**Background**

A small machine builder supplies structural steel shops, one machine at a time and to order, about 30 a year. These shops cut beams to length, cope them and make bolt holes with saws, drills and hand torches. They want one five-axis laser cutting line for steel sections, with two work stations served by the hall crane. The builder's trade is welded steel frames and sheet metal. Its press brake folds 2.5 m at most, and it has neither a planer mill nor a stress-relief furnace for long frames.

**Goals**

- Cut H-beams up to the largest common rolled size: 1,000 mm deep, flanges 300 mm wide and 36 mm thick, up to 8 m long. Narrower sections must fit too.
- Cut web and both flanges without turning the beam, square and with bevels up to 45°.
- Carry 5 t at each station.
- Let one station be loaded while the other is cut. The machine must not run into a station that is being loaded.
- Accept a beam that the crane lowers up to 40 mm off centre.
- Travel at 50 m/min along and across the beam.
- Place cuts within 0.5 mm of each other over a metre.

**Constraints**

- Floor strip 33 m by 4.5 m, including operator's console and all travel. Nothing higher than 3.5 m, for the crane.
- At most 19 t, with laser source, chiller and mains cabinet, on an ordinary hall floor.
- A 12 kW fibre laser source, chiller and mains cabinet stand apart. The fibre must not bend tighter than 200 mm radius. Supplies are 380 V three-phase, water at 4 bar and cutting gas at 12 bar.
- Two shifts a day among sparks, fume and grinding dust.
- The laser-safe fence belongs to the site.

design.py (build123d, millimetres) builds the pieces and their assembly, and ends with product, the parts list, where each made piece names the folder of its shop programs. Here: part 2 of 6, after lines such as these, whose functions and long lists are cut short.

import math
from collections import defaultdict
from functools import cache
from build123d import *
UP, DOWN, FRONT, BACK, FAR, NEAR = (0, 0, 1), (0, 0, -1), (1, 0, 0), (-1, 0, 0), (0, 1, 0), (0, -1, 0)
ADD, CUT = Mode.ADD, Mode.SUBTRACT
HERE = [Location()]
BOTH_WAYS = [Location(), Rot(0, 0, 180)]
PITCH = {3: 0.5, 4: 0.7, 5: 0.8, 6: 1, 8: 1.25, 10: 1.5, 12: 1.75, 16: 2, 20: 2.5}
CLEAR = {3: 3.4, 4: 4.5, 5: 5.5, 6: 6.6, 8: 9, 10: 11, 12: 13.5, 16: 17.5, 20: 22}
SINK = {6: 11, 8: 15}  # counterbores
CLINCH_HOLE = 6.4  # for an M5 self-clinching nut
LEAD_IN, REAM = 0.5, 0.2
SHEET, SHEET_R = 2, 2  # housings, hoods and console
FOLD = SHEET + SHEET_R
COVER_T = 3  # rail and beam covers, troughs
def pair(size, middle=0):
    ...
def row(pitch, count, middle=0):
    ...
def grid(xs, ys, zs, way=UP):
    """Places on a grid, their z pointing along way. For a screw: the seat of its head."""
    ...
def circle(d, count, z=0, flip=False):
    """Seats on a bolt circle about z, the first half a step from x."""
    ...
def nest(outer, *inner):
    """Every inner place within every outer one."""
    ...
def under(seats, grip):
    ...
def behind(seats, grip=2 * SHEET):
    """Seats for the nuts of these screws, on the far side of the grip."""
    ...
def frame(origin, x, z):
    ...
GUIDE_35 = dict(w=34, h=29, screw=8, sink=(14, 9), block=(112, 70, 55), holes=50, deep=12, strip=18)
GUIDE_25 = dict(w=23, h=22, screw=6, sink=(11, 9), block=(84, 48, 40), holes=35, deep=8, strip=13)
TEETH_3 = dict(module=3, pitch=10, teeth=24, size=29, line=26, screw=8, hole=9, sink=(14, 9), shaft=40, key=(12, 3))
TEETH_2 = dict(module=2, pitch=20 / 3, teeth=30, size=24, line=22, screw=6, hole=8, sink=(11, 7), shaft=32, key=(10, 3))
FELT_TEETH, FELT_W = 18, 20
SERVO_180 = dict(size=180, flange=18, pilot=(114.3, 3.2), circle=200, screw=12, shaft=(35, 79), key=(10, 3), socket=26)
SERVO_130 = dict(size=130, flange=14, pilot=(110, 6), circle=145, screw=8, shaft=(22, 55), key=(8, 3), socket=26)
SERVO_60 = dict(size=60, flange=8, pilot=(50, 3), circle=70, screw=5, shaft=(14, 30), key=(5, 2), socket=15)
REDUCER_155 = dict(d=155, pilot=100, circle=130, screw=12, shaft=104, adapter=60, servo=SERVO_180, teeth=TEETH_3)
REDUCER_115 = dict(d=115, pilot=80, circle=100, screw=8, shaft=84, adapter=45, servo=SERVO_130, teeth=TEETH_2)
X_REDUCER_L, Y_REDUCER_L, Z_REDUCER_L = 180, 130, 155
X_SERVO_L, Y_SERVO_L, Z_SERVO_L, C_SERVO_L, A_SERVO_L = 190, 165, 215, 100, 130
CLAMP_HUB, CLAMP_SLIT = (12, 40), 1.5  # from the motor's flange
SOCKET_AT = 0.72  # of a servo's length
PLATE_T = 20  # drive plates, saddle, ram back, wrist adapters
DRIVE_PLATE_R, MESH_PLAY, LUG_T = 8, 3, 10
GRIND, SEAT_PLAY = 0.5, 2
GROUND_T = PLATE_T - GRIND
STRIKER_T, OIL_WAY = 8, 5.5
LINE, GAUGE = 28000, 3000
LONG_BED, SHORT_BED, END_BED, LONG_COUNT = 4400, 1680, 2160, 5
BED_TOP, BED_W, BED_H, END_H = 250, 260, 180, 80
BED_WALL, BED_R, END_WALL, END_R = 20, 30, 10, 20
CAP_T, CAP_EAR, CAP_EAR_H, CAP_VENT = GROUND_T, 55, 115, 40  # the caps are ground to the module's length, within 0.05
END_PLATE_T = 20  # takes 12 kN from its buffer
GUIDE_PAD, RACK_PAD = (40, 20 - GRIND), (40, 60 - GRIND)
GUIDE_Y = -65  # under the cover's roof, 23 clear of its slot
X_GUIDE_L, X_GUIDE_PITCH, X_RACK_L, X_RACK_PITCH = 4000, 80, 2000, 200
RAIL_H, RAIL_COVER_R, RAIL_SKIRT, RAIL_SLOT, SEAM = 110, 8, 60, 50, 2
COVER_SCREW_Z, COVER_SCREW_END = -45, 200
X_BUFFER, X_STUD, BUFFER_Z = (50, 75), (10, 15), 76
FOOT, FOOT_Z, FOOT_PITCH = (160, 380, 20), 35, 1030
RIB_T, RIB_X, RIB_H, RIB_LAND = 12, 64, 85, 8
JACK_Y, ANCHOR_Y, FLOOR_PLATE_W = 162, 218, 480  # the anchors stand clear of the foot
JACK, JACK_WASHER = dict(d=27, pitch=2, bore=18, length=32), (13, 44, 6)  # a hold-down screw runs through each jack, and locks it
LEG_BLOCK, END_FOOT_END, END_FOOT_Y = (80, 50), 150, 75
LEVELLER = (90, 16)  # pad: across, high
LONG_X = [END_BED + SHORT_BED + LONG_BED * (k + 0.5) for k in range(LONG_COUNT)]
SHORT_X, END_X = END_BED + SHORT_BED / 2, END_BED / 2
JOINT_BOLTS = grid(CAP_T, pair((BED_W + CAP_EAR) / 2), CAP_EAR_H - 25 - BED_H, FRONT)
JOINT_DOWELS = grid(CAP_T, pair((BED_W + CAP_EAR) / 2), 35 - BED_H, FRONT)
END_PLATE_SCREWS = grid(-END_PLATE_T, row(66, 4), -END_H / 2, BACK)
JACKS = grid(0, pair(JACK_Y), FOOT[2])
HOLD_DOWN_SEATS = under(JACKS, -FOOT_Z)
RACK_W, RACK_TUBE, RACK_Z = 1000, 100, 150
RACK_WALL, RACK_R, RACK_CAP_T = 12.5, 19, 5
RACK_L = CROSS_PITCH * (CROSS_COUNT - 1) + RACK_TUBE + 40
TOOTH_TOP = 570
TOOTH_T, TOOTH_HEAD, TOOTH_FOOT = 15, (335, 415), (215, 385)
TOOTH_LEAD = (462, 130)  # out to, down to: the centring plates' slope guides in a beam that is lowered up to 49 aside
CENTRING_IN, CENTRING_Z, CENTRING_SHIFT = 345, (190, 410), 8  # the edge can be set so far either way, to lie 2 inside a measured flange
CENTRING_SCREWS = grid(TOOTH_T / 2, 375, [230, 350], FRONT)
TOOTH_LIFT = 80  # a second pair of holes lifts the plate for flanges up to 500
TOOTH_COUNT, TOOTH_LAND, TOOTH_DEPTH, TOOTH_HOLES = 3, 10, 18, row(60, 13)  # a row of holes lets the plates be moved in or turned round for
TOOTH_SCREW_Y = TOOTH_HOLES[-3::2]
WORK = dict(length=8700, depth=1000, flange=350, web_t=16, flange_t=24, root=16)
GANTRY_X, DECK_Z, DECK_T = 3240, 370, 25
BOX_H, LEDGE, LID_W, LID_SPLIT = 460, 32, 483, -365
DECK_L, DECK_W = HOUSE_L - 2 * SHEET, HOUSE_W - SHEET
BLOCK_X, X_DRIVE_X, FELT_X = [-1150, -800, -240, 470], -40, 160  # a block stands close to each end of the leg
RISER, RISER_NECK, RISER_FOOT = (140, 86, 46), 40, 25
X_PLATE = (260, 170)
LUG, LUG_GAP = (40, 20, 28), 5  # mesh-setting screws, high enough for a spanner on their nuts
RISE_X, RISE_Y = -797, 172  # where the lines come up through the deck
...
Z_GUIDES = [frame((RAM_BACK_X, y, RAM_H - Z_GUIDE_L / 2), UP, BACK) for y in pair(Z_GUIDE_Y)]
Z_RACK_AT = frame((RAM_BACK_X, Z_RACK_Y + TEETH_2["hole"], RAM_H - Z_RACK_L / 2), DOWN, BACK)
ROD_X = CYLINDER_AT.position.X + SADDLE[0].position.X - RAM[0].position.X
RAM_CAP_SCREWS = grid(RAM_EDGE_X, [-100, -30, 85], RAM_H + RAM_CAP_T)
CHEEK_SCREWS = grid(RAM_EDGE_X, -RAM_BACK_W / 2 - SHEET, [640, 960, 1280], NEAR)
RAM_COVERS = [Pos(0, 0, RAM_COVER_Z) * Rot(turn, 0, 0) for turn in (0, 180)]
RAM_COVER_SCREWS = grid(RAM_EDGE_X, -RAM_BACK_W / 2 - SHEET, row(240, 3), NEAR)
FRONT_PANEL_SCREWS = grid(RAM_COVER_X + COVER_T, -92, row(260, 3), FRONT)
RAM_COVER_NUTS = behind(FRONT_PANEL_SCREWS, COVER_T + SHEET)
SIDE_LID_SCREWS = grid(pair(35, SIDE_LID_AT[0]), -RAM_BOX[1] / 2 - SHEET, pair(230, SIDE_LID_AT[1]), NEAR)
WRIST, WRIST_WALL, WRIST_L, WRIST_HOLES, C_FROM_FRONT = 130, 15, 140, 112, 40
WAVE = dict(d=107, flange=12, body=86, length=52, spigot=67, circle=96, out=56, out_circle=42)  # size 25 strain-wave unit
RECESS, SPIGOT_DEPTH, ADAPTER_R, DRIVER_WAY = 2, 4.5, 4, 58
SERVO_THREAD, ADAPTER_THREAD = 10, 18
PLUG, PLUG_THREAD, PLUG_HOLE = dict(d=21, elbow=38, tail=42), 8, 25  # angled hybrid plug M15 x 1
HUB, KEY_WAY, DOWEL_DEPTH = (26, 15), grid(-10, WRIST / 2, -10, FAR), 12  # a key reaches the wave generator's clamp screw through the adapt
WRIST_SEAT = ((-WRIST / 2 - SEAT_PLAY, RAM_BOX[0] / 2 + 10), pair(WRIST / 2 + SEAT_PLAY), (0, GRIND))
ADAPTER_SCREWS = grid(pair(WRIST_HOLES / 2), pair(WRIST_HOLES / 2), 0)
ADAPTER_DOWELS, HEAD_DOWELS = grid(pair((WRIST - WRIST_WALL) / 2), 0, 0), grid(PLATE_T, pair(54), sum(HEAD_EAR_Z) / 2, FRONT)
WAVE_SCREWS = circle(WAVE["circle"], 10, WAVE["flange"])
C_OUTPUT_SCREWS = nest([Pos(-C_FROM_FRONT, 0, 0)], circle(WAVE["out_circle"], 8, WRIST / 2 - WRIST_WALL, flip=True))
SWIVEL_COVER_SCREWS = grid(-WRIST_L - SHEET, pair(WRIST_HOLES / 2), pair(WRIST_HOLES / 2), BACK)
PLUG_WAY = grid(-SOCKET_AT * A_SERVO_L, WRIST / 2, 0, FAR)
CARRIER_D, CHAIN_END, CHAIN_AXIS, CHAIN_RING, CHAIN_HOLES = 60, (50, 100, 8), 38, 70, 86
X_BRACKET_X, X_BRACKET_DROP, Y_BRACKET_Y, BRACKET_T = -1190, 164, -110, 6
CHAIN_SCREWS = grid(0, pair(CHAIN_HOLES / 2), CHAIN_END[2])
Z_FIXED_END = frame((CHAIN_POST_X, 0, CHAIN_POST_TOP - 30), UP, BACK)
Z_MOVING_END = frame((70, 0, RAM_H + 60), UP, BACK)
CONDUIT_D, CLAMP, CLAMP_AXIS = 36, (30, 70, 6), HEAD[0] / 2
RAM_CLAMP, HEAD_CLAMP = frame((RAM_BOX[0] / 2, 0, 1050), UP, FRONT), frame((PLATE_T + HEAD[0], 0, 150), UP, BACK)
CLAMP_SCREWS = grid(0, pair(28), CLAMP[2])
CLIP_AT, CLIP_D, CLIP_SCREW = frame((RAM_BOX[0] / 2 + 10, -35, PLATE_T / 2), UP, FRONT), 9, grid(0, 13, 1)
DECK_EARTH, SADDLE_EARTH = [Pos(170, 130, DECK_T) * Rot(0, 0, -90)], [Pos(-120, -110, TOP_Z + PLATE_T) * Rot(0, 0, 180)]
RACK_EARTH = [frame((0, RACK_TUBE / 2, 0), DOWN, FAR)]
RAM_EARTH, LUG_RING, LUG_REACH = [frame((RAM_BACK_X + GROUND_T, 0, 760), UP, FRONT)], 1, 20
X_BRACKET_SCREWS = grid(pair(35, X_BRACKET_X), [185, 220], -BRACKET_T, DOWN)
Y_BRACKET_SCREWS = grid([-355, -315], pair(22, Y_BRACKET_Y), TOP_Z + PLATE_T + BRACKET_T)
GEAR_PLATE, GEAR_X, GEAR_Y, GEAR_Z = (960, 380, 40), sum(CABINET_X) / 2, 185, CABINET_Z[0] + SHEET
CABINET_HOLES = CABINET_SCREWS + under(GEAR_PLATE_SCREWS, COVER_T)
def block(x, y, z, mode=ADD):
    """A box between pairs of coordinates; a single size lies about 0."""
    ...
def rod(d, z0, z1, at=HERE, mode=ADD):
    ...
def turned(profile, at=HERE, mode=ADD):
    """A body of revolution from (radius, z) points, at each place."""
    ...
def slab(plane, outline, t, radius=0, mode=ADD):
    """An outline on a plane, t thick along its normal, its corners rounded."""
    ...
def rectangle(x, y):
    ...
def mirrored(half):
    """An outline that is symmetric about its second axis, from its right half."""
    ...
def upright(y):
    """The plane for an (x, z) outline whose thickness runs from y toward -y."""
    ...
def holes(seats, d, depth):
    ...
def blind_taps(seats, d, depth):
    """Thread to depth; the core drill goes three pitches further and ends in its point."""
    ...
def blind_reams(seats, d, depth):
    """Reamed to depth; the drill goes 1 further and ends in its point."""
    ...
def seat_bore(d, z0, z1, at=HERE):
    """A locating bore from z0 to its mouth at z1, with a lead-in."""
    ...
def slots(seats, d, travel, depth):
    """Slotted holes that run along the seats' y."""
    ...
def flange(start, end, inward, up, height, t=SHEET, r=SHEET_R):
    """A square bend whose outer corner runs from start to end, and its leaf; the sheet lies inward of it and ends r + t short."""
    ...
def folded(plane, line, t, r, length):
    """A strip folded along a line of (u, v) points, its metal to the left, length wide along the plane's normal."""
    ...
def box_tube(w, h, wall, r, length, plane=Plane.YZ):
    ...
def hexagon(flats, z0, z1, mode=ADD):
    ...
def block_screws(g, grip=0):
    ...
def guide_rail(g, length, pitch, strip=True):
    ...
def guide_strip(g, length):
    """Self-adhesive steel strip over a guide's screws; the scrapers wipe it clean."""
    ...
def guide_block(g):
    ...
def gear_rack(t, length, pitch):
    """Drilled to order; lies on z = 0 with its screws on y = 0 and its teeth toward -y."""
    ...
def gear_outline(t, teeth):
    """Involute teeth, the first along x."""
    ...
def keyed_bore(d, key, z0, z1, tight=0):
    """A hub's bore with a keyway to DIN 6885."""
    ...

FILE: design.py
def clamp_slit(d, outside, z0, z1):
    """Slits a hub opposite its keyway, and sets the clamp screw across the slit."""
    size, seat = (outside - d) / 4, grid(-(outside + d) / 4, 0, (z0 + z1) / 2, FAR)
    block((-outside / 2, 0), CLAMP_SLIT, (z0, z1), CUT)
    rod(size, -size, size, seat)
    rod(1.5 * size, size, outside / 2, seat, CUT)


def pinion(r):
    t, end = r["teeth"], r["shaft"]
    with BuildPart() as wheel:
        slab(Plane.XY.offset(end - t["size"] - 1), gear_outline(t, t["teeth"]), t["size"] + 1)
        keyed_bore(t["shaft"], t["key"], 0, end, tight=0.04)
    return wheel.part


def servo_screws(s, z=0):
    return circle(s["circle"], 4, z - s["flange"], flip=True)


def servo_socket(s, length):
    return Vector(s["size"] / 2 + 0.9 * s["socket"], 0, -SOCKET_AT * length)


def servo_case(s, length):
    """Flange on z = 0, shaft toward +z; stator, brake and encoder in one case, with one keyed hybrid socket."""
    half, corner, socket = s["size"] / 2, 0.29 * s["size"], servo_socket(s, length)
    with BuildPart() as case:
        slab(Plane.XY, rectangle(s["size"], s["size"]), -s["flange"], radius=0.06 * s["size"])
        slab(Plane.XY, mirrored([(half - corner, -half), (half, corner - half), (half, half - corner), (half - corner, half)]), -0.85 * length)
        rod(0.75 * s["size"], -length, 0)  # encoder cap
        rod(s["pilot"][0], 0, s["pilot"][1])
        rod(s["socket"], 0, socket.X, grid(0, 0, socket.Z, FRONT))
        rod(0.55 * s["size"] + 1, -0.65 * length - 1, -s["flange"] + 1, mode=CUT)
        rod(s["shaft"][0] + 0.06, -0.8 * length - 1, s["pilot"][1], mode=CUT)
        holes(servo_screws(s), CLEAR[s["screw"]], s["flange"])
    return case.part


def servo_rotor(s, length):
    d, end = s["shaft"]
    with BuildPart() as rotor:
        rod(0.55 * s["size"], -0.65 * length - 0.95, -s["flange"] + 0.95)
        turned([(0, -0.8 * length), (d / 2, -0.8 * length), (d / 2, end - LEAD_IN), (d / 2 - LEAD_IN, end), (0, end)])
        block((0, d / 2 + s["key"][1]), s["key"][0], (0.5 * end, end - 2))
    return rotor.part


def reducer_screws(r):
    return circle(r["circle"], 4, PLATE_T)


def reducer_case(r, length):
    """Output face on z = 0, shaft toward +z, motor adapter at the other end."""
    s = r["servo"]
    with BuildPart() as case:
        rod(r["d"], -length, 0)
        slab(Plane.XY.offset(-length), rectangle(s["size"], s["size"]), r["adapter"], radius=0.06 * s["size"])
        turned([(0, 0), (r["pilot"] / 2 - 0.01, 0), (r["pilot"] / 2 - 0.01, 7), (r["pilot"] / 2 - 1, 8), (0, 8)])
        rod(s["pilot"][0] + 0.03, -length, s["pilot"][1] + 1 - length, mode=CUT)
        rod(2 * s["shaft"][0] + 0.06, -length, s["shaft"][1] + 10 - length, mode=CUT)
        rod(0.65 * r["d"], s["shaft"][1] + 10 - length, -20, mode=CUT)
        rod(r["teeth"]["shaft"] + 0.06, -20, 8, mode=CUT)
        rod(10, 0, s["size"] / 2, grid(-0.75 * s["shaft"][0], 0, sum(CLAMP_HUB) / 2 - length, FAR), CUT)  # for the key of the clamp screw
        holes(circle(r["circle"], 4), r["screw"], 2 * r["screw"])
        holes(circle(s["circle"], 4, -length, flip=True), s["screw"], 2.5 * s["screw"])
    return case.part


def reducer_input(r, length):
    """Sun shaft with its keyed clamp hub."""
    s = r["servo"]
    with BuildPart() as sun:
        rod(2 * s["shaft"][0], CLAMP_HUB[0] - length, s["shaft"][1] + 9.95 - length)
        rod(2 * s["shaft"][0] + 8, s["shaft"][1] + 10.05 - length, s["shaft"][1] + 14 - length)
        rod(s["shaft"][0], s["shaft"][1] - length, s["shaft"][1] + 12 - length)
        keyed_bore(s["shaft"][0], s["key"], -length, s["shaft"][1] - length)
        clamp_slit(s["shaft"][0], 2 * s["shaft"][0], *(z - length for z in CLAMP_HUB))
    return sun.part


def reducer_output(r, length):
    """Planet carrier with its keyed shaft."""
    t, end = r["teeth"], r["shaft"]
    with BuildPart() as carrier:
        rod(0.65 * r["d"] - 1, r["servo"]["shaft"][1] + 14.05 - length, -20.05)
        turned([(0, -21), (t["shaft"] / 2, -21), (t["shaft"] / 2, end - LEAD_IN), (t["shaft"] / 2 - LEAD_IN, end), (0, end)])
        block((0, t["shaft"] / 2 + t["key"][1]), t["key"][0], (end - t["size"], end - 2))
    return carrier.part


def buffer(d, length, stud, stud_length):
    with BuildPart() as cushion:
        turned([(0, -stud_length), (stud / 2, -stud_length), (stud / 2, 0), (d / 2, 0), (d / 2, length - d / 8), (3 * d / 8, length), (0, length)])
    return cushion.part


def levelling_foot(height):
    d, high = LEVELLER
    with BuildPart() as foot:
        turned([(0, 0), (d / 2, 0), (d / 2, high / 3), (16, high), (10, high), (10, height), (0, height)])
        hexagon(24, high, high + 10)
    return foot.part


# ================================================================ rails
def cover_screws(length):
    return grid(row(length / 2 - COVER_SCREW_END, 3), BED_W / 2 + COVER_T, COVER_SCREW_Z, FAR)


def cover_places(length):
    """A long module has two covers a side, as the brake folds 2500 at most"""
    return nest(grid(pair(length / 4) if length == LONG_BED else 0, 0, 0), BOTH_WAYS)


def bed_tube(length, high, wall, r, cover):
    with BuildPart() as tube:
        box_tube(BED_W, high, wall, r, length - 2 * CAP_T, Plane(origin=(0, 0, -high / 2), x_dir=FAR, z_dir=FRONT))
        holes(under(nest(cover_places(length), cover_screws(cover)), COVER_T), 6, wall)
    return tube.part


def make_long_bed_tube():
    return bed_tube(LONG_BED, BED_H, BED_WALL, BED_R, LONG_BED / 2)


def make_short_bed_tube():
    return bed_tube(SHORT_BED, BED_H, BED_WALL, BED_R, SHORT_BED)


def make_end_bed_tube():
    return bed_tube(END_BED, END_H, END_WALL, END_R, END_BED)


def pad_holes(middle, length, pitch, z):
    """The part of the rail's row of screws that falls on one module."""
    return grid([x - middle for x in row(pitch, LINE // pitch, LINE / 2) if abs(x - middle) < length / 2], 0, z)


def guide_pad(middle, length):
    with BuildPart() as pad:
        block(length - SEAM, GUIDE_PAD[0], (0, GUIDE_PAD[1]))
        holes(pad_holes(middle, length, X_GUIDE_PITCH, GUIDE_PAD[1]), 8, GUIDE_PAD[1])
    return pad.part


def rack_pad(middle, length):
    with BuildPart() as pad:
        block(length - SEAM, RACK_PAD[0], (0, RACK_PAD[1]))
        blind_taps(pad_holes(middle, length, X_RACK_PITCH, RACK_PAD[1]), 8, 18)
    return pad.part


def make_long_guide_pad():
    return guide_pad(LONG_X[0], LONG_BED)


def make_short_guide_pad():
    return guide_pad(SHORT_X, SHORT_BED)


def make_end_guide_pad():
    return guide_pad(END_X, END_BED)


def make_long_rack_pad():
    return rack_pad(LONG_X[0], LONG_BED)


def make_short_rack_pad():
    return rack_pad(SHORT_X, SHORT_BED)


def make_end_rack_pad():
    return rack_pad(END_X, END_BED)


def make_bed_cap():
    """Closes a module; its ears are bolted and dowelled to those of the next."""
    side, ear, ear_top = BED_W / 2, BED_W / 2 + CAP_EAR, CAP_EAR_H - BED_H
    with BuildPart() as cap:
        slab(Plane.YZ, mirrored([(ear, -BED_H), (ear, ear_top), (side, ear_top), (side, 0)]), CAP_T, radius=4)
        holes(JOINT_BOLTS, CLEAR[16], CAP_T)
        holes(JOINT_DOWELS, 10, CAP_T)
        holes(grid(CAP_T, 0, -END_H / 2, FRONT), CAP_VENT, CAP_T)
    return cap.part


def make_end_cap():
    with BuildPart() as cap:
        slab(Plane.YZ, rectangle(BED_W, (-END_H, 0)), CAP_T, radius=END_R)
        holes(under(END_PLATE_SCREWS, END_PLATE_T), 12, CAP_T)
    return cap.part


def make_rail_end_plate():
    with BuildPart() as plate:
        slab(Plane.YZ, rectangle(BED_W + 2 * COVER_T, (-END_H, RAIL_H)), -END_PLATE_T, radius=RAIL_COVER_R + COVER_T)
        holes(END_PLATE_SCREWS, CLEAR[12], END_PLATE_T)
        holes(grid(0, pair(GUIDE_Y), BUFFER_Z, FRONT), 10, END_PLATE_T)  # buffer, for either end
    return plate.part


def make_foot_plate():
    with BuildPart() as plate:
        slab(Plane.XY.offset(FOOT_Z), rectangle(*FOOT[:2]), FOOT[2], radius=10)
        holes(HOLD_DOWN_SEATS, JACK["d"], FOOT[2])
    return plate.part


def make_jack_screw():
    """Hollow levelling screw; its bore lets the rail be pushed 3 each way, to lie straight."""
    with BuildPart() as jack:
        rod(JACK["d"], 0, JACK["length"])
        rod(JACK["bore"], 0, JACK["length"], mode=CUT)
        hexagon(19, JACK["length"] - 12, JACK["length"], CUT)
    return jack.part


def make_hold_down_washer():
    bore, outside, t = JACK_WASHER
    with BuildPart() as washer:
        rod(outside, 0, t)
        rod(bore, 0, t, mode=CUT)
    return washer.part


def make_foot_rib():
    """A cradle for the bed tube, with a gusset each side."""
    side, end, seat = BED_W / 2, FOOT[1] / 2 - RIB_LAND, BED_TOP - BED_H - FOOT_Z - FOOT[2]
    with BuildPart() as rib:
        slab(Plane.YZ.offset(-RIB_T / 2), mirrored([(end, 0), (end, 30), (side + 14, RIB_H), (side, RIB_H)]), RIB_T)
        slab(Plane.YZ.offset(-RIB_T), rectangle(BED_W, (seat, BED_H)), 2 * RIB_T, radius=BED_R, mode=CUT)
    return rib.part


def make_floor_plate():
    with BuildPart() as plate:
        slab(Plane.XY, rectangle(FOOT[0], FLOOR_PLATE_W), FOOT[2], radius=10)
        holes(JACKS, 12, FOOT[2])
        holes(grid(0, pair(ANCHOR_Y), FOOT[2]), 18, FOOT[2])  # M16 floor anchors, set on site
    return plate.part


def make_leg_block():
    side, high = LEG_BLOCK
    with BuildPart() as leg:
        block(side, side, (-high, 0))
        holes(HERE, 20, high)
    return leg.part


def rail_cover(length):
    side = BED_W / 2 + COVER_T
    with BuildPart() as cover:
        folded(Plane.YZ.offset((SEAM - length) / 2), [(side, -RAIL_SKIRT), (side, RAIL_H), (RAIL_SLOT / 2, RAIL_H)], COVER_T, RAIL_COVER_R, length - SEAM)
        holes(cover_screws(length), CLEAR[6], COVER_T)
    return cover.part


def make_long_rail_cover():
    return rail_cover(LONG_BED / 2)


def make_short_rail_cover():
    return rail_cover(SHORT_BED)


def make_end_rail_cover():
    return rail_cover(END_BED)


def make_switch_dog():
    with BuildPart() as dog:
        slab(Plane.XY, rectangle(*DOG[:2]), DOG[2], radius=3)
    return dog.part


def make_station_dog():
    with BuildPart() as dog:
        block(STATION_DOG[1] - STATION_DOG[0], DOG[1], (0, DOG[2]))
    return dog.part


def make_x_guide():
    return guide_rail(GUIDE_35, X_GUIDE_L, X_GUIDE_PITCH)


def make_x_guide_strip():
    return guide_strip(GUIDE_35, X_GUIDE_L)


def make_x_rack():
    return gear_rack(TEETH_3, X_RACK_L, X_RACK_PITCH)


def make_x_buffer():
    return buffer(*X_BUFFER, *X_STUD)


def make_tall_levelling_foot():
    return levelling_foot(BED_TOP - END_H - 10)


# ================================================================ support racks
def make_rack_side_tube():
    """Half of a side, as tube comes in 6 m lengths."""
    with BuildPart() as tube:
        box_tube(RACK_TUBE, RACK_TUBE, RACK_WALL, RACK_R, RACK_L / 2)
        holes(grid(0, 0, -RACK_TUBE / 2, DOWN), CLEAR[6], RACK_WALL)  # vent
        holes(RACK_EARTH, 6, RACK_WALL)
    return tube.part


def make_rack_cross_tube():
    with BuildPart() as tube:
        box_tube(RACK_TUBE, RACK_TUBE, RACK_WALL, RACK_R, RACK_W - 2 * RACK_TUBE, Plane.XZ)
        holes(grid(RACK_TUBE / 2, TOOTH_HOLES, 0, FRONT), 12, RACK_WALL)
    return tube.part


def make_rack_tube_cap():
    with BuildPart() as cap:
        slab(Plane.YZ, rectangle(RACK_TUBE - 8, RACK_TUBE - 8), RACK_CAP_T, radius=RACK_R - 4)
    return cap.part


def make_toothed_plate():
    """Stands between the flanges and carries the web on its points."""
    (head0, head1), (foot0, foot1), top = TOOTH_HEAD, TOOTH_FOOT, TOOTH_TOP - RACK_Z
    step = (head1 - head0 - TOOTH_LAND) / (TOOTH_COUNT - 1)
    teeth = [(head1 - k * step - u, top - v) for k in range(TOOTH_COUNT) for u, v in ((0, 0), (TOOTH_LAND, 0), ((TOOTH_LAND + step) / 2, TOOTH_DEPTH))][:-1]
    low = -TOOTH_LIFT - 30
    with BuildPart() as plate:
        slab(Plane.YZ.offset(-TOOTH_T / 2), [(foot0, low), (foot1, low), (foot1, 60), (head1, 100), *teeth, (head0, 200), (foot0, 40)], TOOTH_T)
        holes(grid(TOOTH_T / 2, TOOTH_SCREW_Y, [0, -TOOTH_LIFT], FRONT), CLEAR[12], TOOTH_T)
        holes(CENTRING_SCREWS, 12, TOOTH_T)
    return plate.part


def make_centring_plate():
    """Guides a beam to the middle; fits any toothed plate, and its slots let the edge be set to the flange."""
    (out, down), (low, high) = TOOTH_LEAD, CENTRING_Z
    with BuildPart() as plate:
        slab(Plane.YZ.offset(-TOOTH_T / 2), [(CENTRING_IN, low), (out, low), (out, TOOTH_TOP - RACK_Z - down), (TOOTH_HEAD[1], high), (CENTRING_IN, high)], TOOTH_T)
        slots([frame(seat.position, UP, FRONT) for seat in CENTRING_SCREWS], CLEAR[12], 2 * CENTRING_SHIFT, TOOTH_T)
    return plate.part


def make_levelling_foot():
    return levelling_foot(RACK_Z - RACK_TUBE / 2 - 10)


def make_workpiece():
    w = WORK
    with BuildPart() as beam:
        block(w["length"], w["depth"], w["flange"])
        for way in (1, -1):
            hollow = rectangle(w["depth"] - 2 * w["flange_t"], (way * w["web_t"] / 2, way * w["flange"]))
            slab(Plane.YZ.offset(-w["length"] / 2), hollow, w["length"], radius=w["root"], mode=CUT)
    return beam.part


# ================================================================ carriages and X drives
def make_deck():
    with BuildPart() as deck:
        block(2 * DECK_L, 2 * DECK_W, (0, DECK_T))
        for seat in (*RISER_SEATS, LEG_SEAT):
            block(*seat, CUT)
        holes([X_PLATE_AT], 165, DECK_T)  # pinion and reducer screws
        slab(Plane.XY, rectangle((RISE_X - 65, RISE_X + 45), (RISE_Y - 42, RISE_Y + 48)), DECK_T, radius=20, mode=CUT)
        holes(nest(RISERS, RISER_SCREWS), CLEAR[12], DECK_T)
        holes(grid(BLOCK_X, 0, DECK_T), OIL_WAY, DECK_T)
        holes(nest([Pos(LEG_X, 0, DECK_T)], under(LEG_FOOT_SCREWS, GROUND_T)), 16, DECK_T)
        holes(nest([Pos(LEG_X, 0, DECK_T)], LEG_FOOT_DOWELS), 10, DECK_T)
        holes(nest([X_PLATE_AT], under(X_PLATE_SCREWS, PLATE_T)), 12, DECK_T)
        rod(12, 0, 2 * DECK_T, [FELT_AT, X_SWITCH, STATION_SWITCH], CUT)
        holes(under(X_BRACKET_SCREWS, BRACKET_T), 8, DECK_T)
        holes(DECK_EARTH + under(CABINET_HOLES, GEAR_Z - DECK_T), 6, DECK_T)
        for at, size in ((PUMP_AT, PUMP), (VALVES_AT, VALVES), (DECK_DISTRIBUTOR, DISTRIBUTOR)):
            holes(nest([at], ear_screws(size, 0)), 6, DECK_T)
        blind_taps(nest(BOTH_WAYS, under(PANEL_DECK_SCREWS + STRIP_SCREWS + END_DECK_SCREWS, SHEET)), 6, 14)
    return deck.part


def x_block_screws():
    return nest([Pos(0, GUIDE_Y, -GUIDE_35["block"][2])], block_screws(GUIDE_35, 15))


def make_x_riser():
    """Its neck passes through the slot of the rail cover; its foot reaches under the roof to the block."""
    length, wide, high = RISER
    with BuildPart() as riser:
        block(length, (GUIDE_Y - wide / 2, 0), (0, RISER_FOOT))
        block(length, RISER_NECK, (0, high))
        rod(SINK[8], 0, high, x_block_screws(), CUT)
        holes(x_block_screws(), CLEAR[8], high)
        holes(under(RISER_SCREWS, DECK_T - GRIND), 12, high)
        rod(OIL_WAY, 0, high, mode=CUT)
        blind_taps(nest(X_STRIKERS, under(X_STRIKER_SCREWS, STRIKER_T)), 6, 14)
    return riser.part


def striker(size, screws, screw):
    """Takes a buffer's whole face, and keeps it off the seals of the guide block."""
    with BuildPart() as plate:
        slab(Plane.XY, rectangle(*size), STRIKER_T, radius=3)
        holes(screws, CLEAR[screw], STRIKER_T)
    return plate.part


def make_x_striker():
    return striker(X_STRIKER, X_STRIKER_SCREWS, 6)


def drive_plate(size, r, screws, screw):
    """Centres a reducer; its wide screw holes let the pinion be pushed into mesh."""
    with BuildPart() as plate:
        slab(Plane.XY, rectangle(*size), PLATE_T, radius=DRIVE_PLATE_R)
        seat_bore(r["pilot"], 0, PLATE_T)
        holes(reducer_screws(r), CLEAR[r["screw"]], PLATE_T)
        holes(screws, screw + MESH_PLAY, PLATE_T)
    return plate.part


def make_x_drive_plate():
    return drive_plate(X_PLATE, REDUCER_155, X_PLATE_SCREWS, 12)


def make_mesh_lug():
    with BuildPart() as lug:
        block(LUG[0], (-LUG[1], 0), (0, LUG[2]))
        holes(grid(0, 0, LUG[2] / 2, FAR), 10, LUG[1])
    return lug.part


def make_x_block():
    return guide_block(GUIDE_35)


def make_x_reducer():
    return reducer_case(REDUCER_155, X_REDUCER_L)


def make_x_reducer_input():
    return reducer_input(REDUCER_155, X_REDUCER_L)


def make_x_reducer_output():
    return reducer_output(REDUCER_155, X_REDUCER_L)


def make_x_pinion():
    return pinion(REDUCER_155)


def make_x_servo():
    return servo_case(SERVO_180, X_SERVO_L)


def make_x_rotor():
    return servo_rotor(SERVO_180, X_SERVO_L)


def make_felt_axle():
    """Oil comes in at the top and leaves inside the felt; its bore is left out"""
    with BuildPart() as axle:
        turned([(0, -63), (10, -63), (10, -59.05), (6, -59.05), (6, -29.95), (10, -29.95), (10, 0), (6, 0), (6, DECK_T), (3, DECK_T), (3, DECK_T + 12), (0, DECK_T + 12)])
    return axle.part


def make_felt_wheel():
    with BuildPart() as wheel:
        slab(Plane.XY.offset(-59), gear_outline(TEETH_3, FELT_TEETH), TEETH_3["size"])
        rod(12.06, -60, 0, mode=CUT)
    return wheel.part


def make_limit_switch():
    """Inductive, M12 x 1, its face on z = 0."""
    with BuildPart() as switch:
        rod(12, 0, 50)
        rod(9, 50, 60)
    return switch.part


# ================================================================ legs
def make_leg_base():
    with BuildPart() as plate:
        slab(Plane.XY, rectangle(*LEG_BASE), GROUND_T, radius=15)
        slab(Plane.XY, rectangle(200, 100), GROUND_T, radius=20, mode=CUT)  # vents the leg
        holes(LEG_FOOT_SCREWS, CLEAR[16], GROUND_T)
        holes(under(LEG_FOOT_DOWELS, -GROUND_T), 10, GROUND_T)
    return plate.part


def make_leg_cheek():
    side, top = LEG_W / 2, LEG_H - GROUND_T
    with BuildPart() as cheek:
        slab(Plane.YZ.offset(-LEG_T / 2), [(side, GROUND_T), (side, top), (-LEG_REACH, top), (-side, LEG_KNEE), (-side, GROUND_T)], LEG_T)
    return cheek.part


def make_leg_outer_wall():
    with BuildPart() as wall:
        block(BEAM_W - 2 * LEG_T, (LEG_W / 2 - LEG_INSET - LEG_T, LEG_W / 2 - LEG_INSET), (GROUND_T, LEG_H - GROUND_T))
    return wall.part


def make_leg_inner_wall():
    y, knee, wide, t = LEG_INSET - LEG_W / 2, LEG_KNEE + 4, BEAM_W - 2 * LEG_T, BRACE_T
    rise = LEG_H - GROUND_T - t * math.sqrt(0.5) - knee
    with BuildPart() as wall:
        folded(Plane.YZ.offset(-wide / 2), [(y - rise, knee + rise), (y, knee), (y, GROUND_T)], t, 12, wide)
    return wall.part


def make_leg_top():
    with BuildPart() as plate:
        slab(Plane.XY.offset(LEG_H), rectangle(BEAM_FOOT[0], (-LEG_TOP_IN, LEG_W / 2)), -GROUND_T, radius=10)
        holes(LEG_TOP_SCREWS, CLEAR[12], GROUND_T)
        holes(LEG_TOP_DOWELS, 10, GROUND_T)
    return plate.part


# ================================================================ crossbeam
def on_beam(seats):
    """Seats on both legs, as the beam sees them."""
    return nest([BEAM[0].inverse()], LEGS, seats)


def make_beam_bottom():
    with BuildPart() as plate:
        block(BEAM_FOOT[0], BEAM_L, (0, BEAM_FOOT[1]))
        for seat in BEAM_SEATS:
            block(*seat, CUT)
        holes(on_beam(under(LEG_TOP_SCREWS, GROUND_T)), 12, BEAM_FOOT[1])
        holes(on_beam(under(LEG_TOP_DOWELS, -BEAM_FOOT[1])), 10, BEAM_FOOT[1])
        blind_taps(nest(Y_TROUGHS, under(Y_TROUGH_SCREWS, COVER_T)), 6, 12)
    return plate.part


def make_beam_web():
    with BuildPart() as web:
        block(BEAM_WEB, BEAM_L, (BEAM_FOOT[1], BEAM_H - BEAM_LID))
    return web.part


def make_beam_top():
    with BuildPart() as plate:
        block(BEAM_W, BEAM_L, (BEAM_H - BEAM_LID, BEAM_H))
    return plate.part


def make_beam_rib():
    side, low, high, snipe = BEAM_W / 2 - BEAM_WEB, BEAM_FOOT[1], BEAM_H - BEAM_LID, 15
    with BuildPart() as rib:
        slab(upright(BEAM_RIB / 2), mirrored([(side - snipe, low), (side, low + snipe), (side, high - snipe), (side - snipe, high)]), BEAM_RIB)
        holes(grid(0, BEAM_RIB / 2, (low + high) / 2, FAR), 120, BEAM_RIB)
    return rib.part


def make_y_guide_pad():
    wide, length, t = Y_PAD
    with BuildPart() as pad:
        block(wide, length, (0, t))
        holes(grid(0, row(GUIDE_PITCH, math.ceil(Y_GUIDE_L / GUIDE_PITCH)), t), 6, t)
        holes(nest(BOTH_WAYS, under(Y_STOP_SCREWS, BEAM_H + Y_STOP[1])), 8, t)
    return pad.part


def make_y_rack_pad():
    high, wide = Y_RACK_PAD
    with BuildPart() as pad:
        block(2 * Y_RACK_L, wide, (-high, 0))
        blind_taps(grid(row(RACK_PITCH, 2 * Y_RACK_L // RACK_PITCH), 0, 0), 6, 16)
    return pad.part


def make_cover_post():
    d, high = POST
    with BuildPart() as post:
        rod(d, 0, high)
        blind_taps([Pos(0, 0, high)], 6, 15)
    return post.part


def post_screws(posts, grip=COVER_T):
    return under(posts, -POST[1] - grip)


def beam_cover(line, posts):
    length = BEAM_L / 2 - SEAM
    with BuildPart() as cover:
        folded(upright(length / 2), line, COVER_T, COVER_R, length)
        holes(post_screws(posts), CLEAR[6], COVER_T)
    return cover.part


def make_beam_rear_cover():
    return beam_cover([(-Y_SLOT / 2, COVER_Z), (-COVER_BACK, COVER_Z), (-COVER_BACK, BEAM_FOOT[1] + 5)], REAR_POSTS)


def make_beam_corner_cover():
    return beam_cover([(COVER_X, Y_SLOT_Z + Y_SLOT / 2), (COVER_X, COVER_Z - BEAM_CHAMFER), (COVER_X - BEAM_CHAMFER, COVER_Z), (Y_SLOT / 2, COVER_Z)], CORNER_POSTS)


def make_beam_lower_cover():
    return beam_cover([(BEAM_FOOT[0] / 2 + 3, -COVER_T), (COVER_X, -COVER_T), (COVER_X, Y_SLOT_Z - Y_SLOT / 2)], LOWER_POSTS)


def make_beam_end_cap():
    """A tray over the end of the beam; it fits either end."""
    y0, y1, side, top = BEAM_L / 2 + 1, BEAM_L / 2 + POST[1] + SHEET, COVER_X - 14, COVER_Z + 3
    with BuildPart() as cap:
        block(2 * (side - FOLD), (y1 - SHEET, y1), (0, top - FOLD))
        flange((FOLD + 2 - side, y1, top), (side - FOLD - 2, y1, top), DOWN, NEAR, y1 - y0)
        for way in (1, -1):
            flange((way * side, y1, 0), (way * side, y1, top - FOLD - 2), (-way, 0, 0), NEAR, y1 - y0)
        holes(post_screws(END_POSTS, SHEET), CLEAR[6], SHEET)
    return cap.part


def make_beam_end_plate():
    side, top = COVER_X - 14, COVER_Z + 3
    with BuildPart() as plate:
        slab(upright(SHEET / 2), [(-side, 0), (side, 0), (side - 130, top), (-side, top)], SHEET, radius=6)
        holes(nest([Pos(0, SHEET / 2 - BEAM_L / 2, 0)], END_POSTS), CLEAR[6], SHEET)
    return plate.part


def y_buffer_seat():
    return grid(0, Y_STOP_Y, Y_BUFFER_Z, NEAR)


def make_y_stop():
    (length, high), z = Y_STOP, BEAM_H + Y_PAD[2]
    with BuildPart() as stop:
        block(Y_PAD[0], (Y_STOP_Y, Y_STOP_Y + length), (z, z + high))
        holes(Y_STOP_SCREWS, CLEAR[8], high)
        blind_taps(y_buffer_seat(), SMALL_STUD[0], STUD_THREAD)
    return stop.part


def make_small_buffer():
    return buffer(*SMALL_BUFFER, *SMALL_STUD)


def make_y_guide():
    return guide_rail(GUIDE_25, Y_GUIDE_L, GUIDE_PITCH)


def make_y_guide_strip():
    return guide_strip(GUIDE_25, Y_GUIDE_L)


def make_y_rack():
    return gear_rack(TEETH_2, Y_RACK_L, RACK_PITCH)


# ================================================================ saddle, Y and Z drives
def saddle_lugs():
    """Below the Y drive and beyond the Z drive; y points at the plate."""
    return [frame((0, Y_DRIVE_Y, -DRIVE_PLATE[0] / 2 - LUG_GAP), FAR, FRONT), frame((0, Z_DRIVE_Y + DRIVE_PLATE[1] / 2 + LUG_GAP, Z_DRIVE_Z), UP, FRONT)]

def make_saddle_plate():
    with BuildPart() as plate:
        slab(Plane.YZ, rectangle(SADDLE_Y, SADDLE_Z), -PLATE_T, radius=6)
        for seat in (BACK_SEAT, *FRONT_SEATS):
            block(*seat, CUT)
        holes([Y_PLATE_AT, Z_PLATE_AT], DRIVE_WINDOW, PLATE_T)
        holes([Y_MOTOR_WAY], 30, PLATE_T)
        low, high = (CYLINDER_AT * ELBOW).position.Z, CYLINDER_WAY.position.Z
        slots([frame((0, 0, (low + high) / 2), FAR, FRONT)], 30, high - low, PLATE_T)  # air hose and switch leads of the cylinder
        holes(nest([Y_PLATE_AT, Z_PLATE_AT], under(DRIVE_PLATE_SCREWS, PLATE_T)), 8, PLATE_T)
        holes(nest(Y_RISERS[1:], Y_RISER_SCREWS), CLEAR[10], PLATE_T)
        holes(nest(Z_RISERS, under(Z_RISER_SCREWS, Z_RISER[2])), 10, PLATE_T)
        holes(nest(Z_RISERS, Z_RISER_DOWELS) + [Y_FELT_AT, Z_FELT_AT], 8, PLATE_T)
        holes(nest(Y_RISERS[1:], Y_OIL_WAYS), OIL_WAY, PLATE_T)
        for y, z, d in SADDLE_OIL_WAYS.values():
            holes(grid(0, y, z, FRONT), d, PLATE_T)
        blind_taps(under(HOOD_SCREWS[0] + HOOD_SCREWS[1], SHEET), 6, 13)
    return plate.part


def make_saddle_top():
    with BuildPart() as plate:
        block((SADDLE_BACK, -PLATE_T), pair(Y_RISER[0] / 2 + 10), (TOP_Z, TOP_Z + PLATE_T))
        block(*TOP_SEAT, CUT)
        holes(nest(Y_RISERS[:1], Y_RISER_SCREWS), CLEAR[10], PLATE_T)
        holes(nest(Y_RISERS[:1], Y_OIL_WAYS), OIL_WAY, PLATE_T)
        holes(SADDLE_EARTH + under(Y_BRACKET_SCREWS, BRACKET_T) + nest([SADDLE_DISTRIBUTOR], ear_screws(DISTRIBUTOR, 0)), 6, PLATE_T)
    return plate.part


def make_saddle_rib():
    z = TOP_Z + PLATE_T
    with BuildPart() as rib:
        slab(upright(SADDLE_RIB_T / 2), [(-PLATE_T - 12, z), (-PLATE_T, z + 12), (-PLATE_T, SADDLE_Z[1] - 15), (CHAIN_POST_X - 15, SADDLE_Z[1] - 15), (-290, z + 25), (-290, z)], SADDLE_RIB_T)
        holes(grid(RIB_OIL_WAY[0], SADDLE_RIB_T / 2, RIB_OIL_WAY[1], FAR), 18, SADDLE_RIB_T)
    return rib.part


def make_chain_post():
    with BuildPart() as post:
        block((CHAIN_POST_X, CHAIN_POST_X + LUG_T), CHAIN_POST_W, (TOP_Z + PLATE_T, CHAIN_POST_TOP))
        holes(nest([Z_FIXED_END], under(CHAIN_SCREWS, CHAIN_END[2])), 6, LUG_T)
        holes([Pos(CHAIN_POST_X + LUG_T, 0, 0) * CYLINDER_WAY], 36, LUG_T)
    return post.part


def cylinder_screws():
    return grid(pair(CYLINDER["holes"] / 2), pair(CYLINDER["holes"] / 2), -GROUND_T, DOWN)


def make_cylinder_shelf():
    with BuildPart() as shelf:
        block((-CYLINDER_AT.position.X, 39), 78, (-GROUND_T, GRIND))
        block(*CYLINDER_SEAT, CUT)
        holes(HERE, CYLINDER["spigot"] + 1, PLATE_T)
        holes(cylinder_screws(), CLEAR[8], PLATE_T)
    return shelf.part


def riser_blocks(size, spacing):
    """Guide blocks on a riser bar, their backs on its face."""
    return [Pos(x, 0, size[2] + GUIDE_25["block"][2]) * Rot(180, 0, 0) for x in pair(spacing)]


def riser_block_screws(size, spacing):
    return nest(riser_blocks(size, spacing), block_screws(GUIDE_25, 18))


def riser_bar(size, spacing):
    block(*size[:2], (0, size[2]))
    rod(SINK[6], 0, size[2], riser_block_screws(size, spacing), CUT)
    holes(riser_block_screws(size, spacing), CLEAR[6], size[2])


def make_y_riser():
    with BuildPart() as riser:
        riser_bar(Y_RISER, Y_BLOCK_Y)
        holes(under(Y_RISER_SCREWS, GROUND_T), 10, Y_RISER[2])
        holes(under(Y_OIL_WAYS, GROUND_T), OIL_WAY, Y_RISER[2])
        blind_taps(nest(Y_STRIKERS, under(Y_STRIKER_SCREWS, STRIKER_T)), 5, 10)
    return riser.part


def make_y_striker():
    return striker(Y_STRIKER, Y_STRIKER_SCREWS, 5)


def z_buffer_seats():
    return [seat for way in (FRONT, BACK) for seat in grid(way[0] * Z_RISER[0] / 2, 0, Z_RISER[2] / 2, way)]


def make_z_riser():
    """Dowelled plumb on the saddle; the second Z guide is tightened last, as the ram is run through its blocks."""
    with BuildPart() as riser:
        riser_bar(Z_RISER, Z_BLOCK_Z)
        holes(Z_RISER_SCREWS, CLEAR[10], Z_RISER[2])
        rod(8, 0, Z_RISER[2], Z_RISER_DOWELS, CUT)
        blind_taps(z_buffer_seats(), SMALL_STUD[0], STUD_THREAD)
    return riser.part


def make_drive_plate():
    return drive_plate(DRIVE_PLATE, REDUCER_115, DRIVE_PLATE_SCREWS, 8)


def make_y_block():
    return guide_block(GUIDE_25)


def make_z_block():
    return guide_block(GUIDE_25)


def make_y_reducer():
    return reducer_case(REDUCER_115, Y_REDUCER_L)


def make_y_reducer_input():
    return reducer_input(REDUCER_115, Y_REDUCER_L)


def make_y_reducer_output():
    return reducer_output(REDUCER_115, Y_REDUCER_L)


def make_y_pinion():
    return pinion(REDUCER_115)


def make_y_servo():
    return servo_case(SERVO_130, Y_SERVO_L)


def make_y_rotor():
    return servo_rotor(SERVO_130, Y_SERVO_L)


def make_z_reducer():
    return reducer_case(REDUCER_115, Z_REDUCER_L)


def make_z_reducer_input():
    return reducer_input(REDUCER_115, Z_REDUCER_L)


def make_z_reducer_output():
    return reducer_output(REDUCER_115, Z_REDUCER_L)


def make_z_pinion():
    return pinion(REDUCER_115)


def make_z_servo():
    return servo_case(SERVO_130, Z_SERVO_L)


def make_z_rotor():
    return servo_rotor(SERVO_130, Z_SERVO_L)


def small_felt_axle(out, inlet):
    """M8 stud; the wheel runs so far out from its shoulder. The oil's bore is left out"""
    near, far = out - 0.05, out + FELT_W + 0.05
    with BuildPart() as axle:
        turned([(0, -PLATE_T), (4, -PLATE_T), (4, 0), (8, 0), (8, near), (5, near), (5, far), (8, far), (8, far + 3), (0, far + 3)])
        rod(6, -12, 0, [inlet])
    return axle.part


def small_felt_wheel(out):
    with BuildPart() as wheel:
        slab(Plane.XY.offset(out), gear_outline(TEETH_2, FELT_TEETH), FELT_W)
        rod(10.06, out, out + FELT_W, mode=CUT)
    return wheel.part


def make_y_felt_axle():
    return small_felt_axle(Y_FELT_OUT, Y_FELT_INLET)


def make_y_felt_wheel():
    return small_felt_wheel(Y_FELT_OUT)


def make_z_felt_axle():
    return small_felt_axle(Z_FELT_OUT, Z_FELT_INLET)


def make_z_felt_wheel():
    return small_felt_wheel(Z_FELT_OUT)


def make_balance_cylinder():
    """Rod downward; air under the piston carries the ram."""
    c, slot = CYLINDER, PISTON_SWITCHES[0].position
    with BuildPart() as barrel:
        slab(Plane.XY, rectangle(c["size"], c["size"]), c["length"], radius=8)
        rod(c["spigot"], -PLATE_T, 0)
        rod(14, -6, 16, [ELBOW * Rot(0, 90, 0)])  # push-in elbow on the rod-end cap
        rod(12, 0, 22, [ELBOW])
        rod(14, 0, c["size"] / 2 + 14, grid(0, 0, c["length"] - c["port"], FAR))  # silencer, vents the other side
        rod(c["bore"], 45, c["length"] - 45, mode=CUT)
        rod(c["rod"] + 0.06, -PLATE_T, 45, mode=CUT)
        block(pair(PISTON_SWITCH[0] / 2, slot.X), pair(PISTON_SWITCH[1] / 2, slot.Y), (0, c["length"]), CUT)
        holes(under(cylinder_screws(), GROUND_T), 8, 18)
    return barrel.part


def make_piston_switch():
    with BuildPart() as switch:
        block(*PISTON_SWITCH)
    return switch.part


def make_balance_rod():
    c, shoulder = CYLINDER, RAM_Z + PLATE_T - (SADDLE[0] * CYLINDER_AT).position.Z
    with BuildPart() as piston:
        rod(c["bore"] - 0.06, *pair(15, PISTON_Z))
        rod(c["rod"], shoulder, PISTON_Z)
        rod(16, shoulder - 32, shoulder)
    return piston.part


def hood_side(y, way, lip_from, relief=0):
    """Comes off sideways, to reach the drives. way: +1 if the hood lies toward +y of this side."""
    back, front, outer, low = HOOD_BACK + FOLD, HOOD_FRONT - FOLD, y - way * SHEET, TOP_Z + 30
    outline = [(back, low), (-PLATE_T - 40, low), (-PLATE_T, TOP_Z - 10), (-PLATE_T, SADDLE_Z[0]), (front, SADDLE_Z[0] + relief), (front, HOOD_TOP), (back, HOOD_TOP)]
    with BuildPart() as side:
        slab(upright(max(y, outer)), outline, SHEET)
        flange((HOOD_FRONT, outer, lip_from), (HOOD_FRONT, outer, HOOD_TOP), BACK, (0, way, 0), abs(outer) - HOOD_GAP)
        flange((HOOD_BACK, outer, low), (HOOD_BACK, outer, HOOD_TOP), FRONT, (0, way, 0), abs(outer) - HOOD_WAY)
        holes(HOOD_SCREWS[way < 0], CLEAR[6], SHEET)
        holes(ROOF_SCREWS[way < 0], CLEAR[5], SHEET)
    return side.part


def make_hood_near_side():
    return hood_side(SADDLE_Y[0], 1, SADDLE_Z[0] + HOOD_RELIEF, HOOD_RELIEF)


def make_hood_far_side():
    return hood_side(SADDLE_Y[1], -1, 130)


def make_hood_roof():
    """Lies on the saddle plate, between the sides."""
    back = HOOD_BACK + FOLD
    with BuildPart() as roof:
        block((back, HOOD_FRONT - FOLD), (SADDLE_Y[0] + FOLD, SADDLE_Y[1] - FOLD), (HOOD_TOP - SHEET, HOOD_TOP))
        for y, inward in zip(SADDLE_Y, (FAR, NEAR)):
            flange((back + FOLD, y, HOOD_TOP), (-2 * PLATE_T, y, HOOD_TOP), inward, DOWN, LEDGE)
        slab(Plane.XY.offset(HOOD_TOP), rectangle((0, 2 * HOOD_FRONT), 2 * HOOD_GAP), -SHEET, radius=8, mode=CUT)  # ram
        slab(Plane.XY.offset(HOOD_TOP), rectangle((CHAIN_POST_X - 130, CHAIN_POST_X + 16), CHAIN_POST_W + 12), -SHEET, radius=5, mode=CUT)
        holes(behind(ROOF_SCREWS[0] + ROOF_SCREWS[1]), CLINCH_HOLE, SHEET)
    return roof.part


# ================================================================ ram
def make_ram_back():
    with BuildPart() as plate:
        block((RAM_BACK_X, RAM_BACK_X + GROUND_T), RAM_BACK_W, (PLATE_T, RAM_H))
        holes(nest(Z_GUIDES, grid(row(GUIDE_PITCH, math.ceil(Z_GUIDE_L / GUIDE_PITCH)), 0, 0)), 6, PLATE_T)
        holes(nest([Z_RACK_AT], grid(row(RACK_PITCH, Z_RACK_L // RACK_PITCH), 0, 0)), 6, PLATE_T)
        blind_taps(under(CHEEK_SCREWS + nest(RAM_COVERS, RAM_COVER_SCREWS), SHEET), 5, 11)
        holes(RAM_EARTH, 6, PLATE_T)
        blind_taps(under(RAM_CAP_SCREWS, RAM_CAP_T), 8, 18)
    return plate.part


def make_ram_box():
    """Folded, so that its windows can be laser cut"""
    x, y = RAM_BOX[0] / 2, RAM_BOX[1] / 2
    with BuildPart() as box:
        folded(Plane.XY.offset(PLATE_T), [(-x, -y), (x, -y), (x, y), (-x, y)], RAM_T, RAM_R, RAM_H - PLATE_T)
        for wide, *span in (OUTLET, HAND_HOLE):
            slab(Plane.YZ.offset(x), rectangle(wide, span), -RAM_T, radius=20, mode=CUT)
        slab(upright(-y), rectangle(pair(22, SIDE_LID_AT[0]), pair(215, SIDE_LID_AT[1])), -RAM_T, radius=15, mode=CUT)
        holes(under(SIDE_LID_SCREWS, SHEET), 4, RAM_T)
        holes(nest([RAM_CLAMP], under(CLAMP_SCREWS, CLAMP[2])), CLEAR[6], RAM_T)
    return box.part


def make_ram_foot():
    with BuildPart() as foot:
        slab(Plane.XY, rectangle((RAM_REAR, RAM_BOX[0] / 2 + 10), RAM_BACK_W), PLATE_T, radius=10)
        block(*WRIST_SEAT, CUT)
        holes([Pos(0, 0, PLATE_T)], 100, PLATE_T)  # C servo
        rod(6, 0, PLATE_T, ADAPTER_DOWELS, CUT)
        holes(under(ADAPTER_SCREWS, -PLATE_T), 8, PLATE_T)
        holes([Pos(ROD_X, 0, PLATE_T)], CLEAR[16], PLATE_T)
        blind_taps(nest([CLIP_AT], under(CLIP_SCREW, 1)), 5, 11)
    return foot.part


def make_ram_cap():
    """Its rear wing lands on the buffer at the bottom of the stroke."""
    side, front = RAM_BACK_W / 2, RAM_BOX[0] / 2 + 10
    with BuildPart() as cap:
        slab(Plane.XY.offset(RAM_H), [(RAM_REAR, -side), (front, -side), (front, side), (RAM_BACK_X, side), (RAM_BACK_X, -44), (RAM_REAR, -44)], RAM_CAP_T, radius=6)
        holes([Pos(Z_MOVING_END.position.X - CHAIN_AXIS, 0, RAM_H + RAM_CAP_T)], 62, RAM_CAP_T)
        holes(RAM_CAP_SCREWS, CLEAR[8], RAM_CAP_T)
    return cap.part


def make_chain_lug():
    x = Z_MOVING_END.position.X
    with BuildPart() as lug:
        block((x, x + LUG_T), CHAIN_POST_W + 6, (RAM_H + RAM_CAP_T, RAM_H + 90))
        holes(nest([Z_MOVING_END], under(CHAIN_SCREWS, CHAIN_END[2])), 6, LUG_T)
    return lug.part


def make_ram_cheek():
    y = -RAM_BACK_W / 2 - SHEET
    with BuildPart() as cheek:
        folded(Plane.XY.offset(RAM_COVER_TOP + SEAM), [(RAM_REAR + 3, y + 12), (RAM_REAR + 3, y), (CHEEK_X, y)], SHEET, SHEET_R, RAM_H - RAM_COVER_TOP - SEAM)
        holes(CHEEK_SCREWS, CLEAR[5], SHEET)
    return cheek.part


def make_ram_cover():
    """Turned over, it serves the other side."""
    y = -RAM_BACK_W / 2 - SHEET
    with BuildPart() as cover:
        folded(Plane.XY.offset(-RAM_COVER_H / 2), [(RAM_BACK_X, y), (RAM_COVER_X, y), (RAM_COVER_X, y + 38)], SHEET, SHEET_R, RAM_COVER_H)
        holes(RAM_COVER_SCREWS, CLEAR[5], SHEET)
        holes(RAM_COVER_NUTS, CLINCH_HOLE, SHEET)
    return cover.part


def make_ram_front_panel():
    with BuildPart() as panel:
        slab(Plane.YZ.offset(RAM_COVER_X), rectangle(RAM_BACK_W - 10, pair(RAM_COVER_H / 2, RAM_COVER_Z)), COVER_T, radius=8)
        holes(nest(RAM_COVERS, FRONT_PANEL_SCREWS), CLEAR[5], COVER_T)
    return panel.part


def make_ram_side_lid():
    with BuildPart() as lid:
        slab(upright(-RAM_BOX[1] / 2), rectangle(*(pair(size / 2, middle) for size, middle in zip(SIDE_LID, SIDE_LID_AT))), SHEET, radius=6)
        holes(SIDE_LID_SCREWS, CLEAR[4], SHEET)
    return lid.part


def make_z_guide():
    return guide_rail(GUIDE_25, Z_GUIDE_L, GUIDE_PITCH, strip=False)


def make_z_rack():
    return gear_rack(TEETH_2, Z_RACK_L, RACK_PITCH)


# ================================================================ wrist and head
def make_wrist_adapter():
    """Centres the reducer on one face and the servo on the other; C and A share it."""
    with BuildPart() as adapter:
        slab(Plane.XY, rectangle(WRIST, WRIST), -PLATE_T, radius=ADAPTER_R)
        seat_bore(SERVO_60["pilot"][0], 0, -PLATE_T)
        seat_bore(WAVE["spigot"], -SPIGOT_DEPTH, 0)
        holes(under(WAVE_SCREWS, WAVE["flange"]), 5, PLATE_T)
        holes(ADAPTER_SCREWS, CLEAR[8], PLATE_T)
        holes(ADAPTER_DOWELS, 6, PLATE_T)
        holes(KEY_WAY, 8 - PITCH[8], WRIST / 2)
        holes(KEY_WAY, 8, SERVO_THREAD)  # a set screw closes it
        blind_taps(circle(SERVO_60["circle"], 4, -PLATE_T, flip=True), 5, SERVO_THREAD)
    return adapter.part


def make_swivel_housing():
    """A length of square tube: hangs on the C output and holds the A servo."""
    with BuildPart() as housing:
        block((-WRIST_L, 0), WRIST, WRIST)
        block((-WRIST_L, 0), WRIST - 2 * WRIST_WALL, WRIST - 2 * WRIST_WALL, CUT)
        seat_bore(WAVE["out"], WRIST / 2 - RECESS, WRIST / 2, [Pos(-C_FROM_FRONT, 0, 0)])
        holes(C_OUTPUT_SCREWS, CLEAR[8], WRIST_WALL)
        holes(grid(-C_FROM_FRONT, 0, -WRIST / 2, DOWN), DRIVER_WAY, WRIST_WALL)
        holes(PLUG_WAY, PLUG_HOLE, WRIST_WALL)
        blind_reams(nest([frame((0, 0, 0), FAR, FRONT)], ADAPTER_DOWELS), 6, DOWEL_DEPTH)
        blind_taps(nest([frame((0, 0, 0), FAR, FRONT)], ADAPTER_SCREWS), 8, ADAPTER_THREAD)
        blind_taps(under(SWIVEL_COVER_SCREWS, SHEET), 5, 11)
    return housing.part


def make_servo_plug():
    """Keyed and angled; its union nut stands out of the housing, for the fingers."""
    d, elbow = PLUG["d"], grid(0, 0, PLUG["elbow"], FRONT)
    with BuildPart() as plug:
        rod(d, -PLUG_THREAD, PLUG["elbow"] - 10)
        rod(d - 5, 0, PLUG["elbow"])
        rod(d - 3, 1 - d / 2, PLUG["tail"] - 12, elbow)
        rod(d - 7, 0, PLUG["tail"], elbow)
        rod(SERVO_60["socket"], -PLUG_THREAD, 0, mode=CUT)
    return plug.part
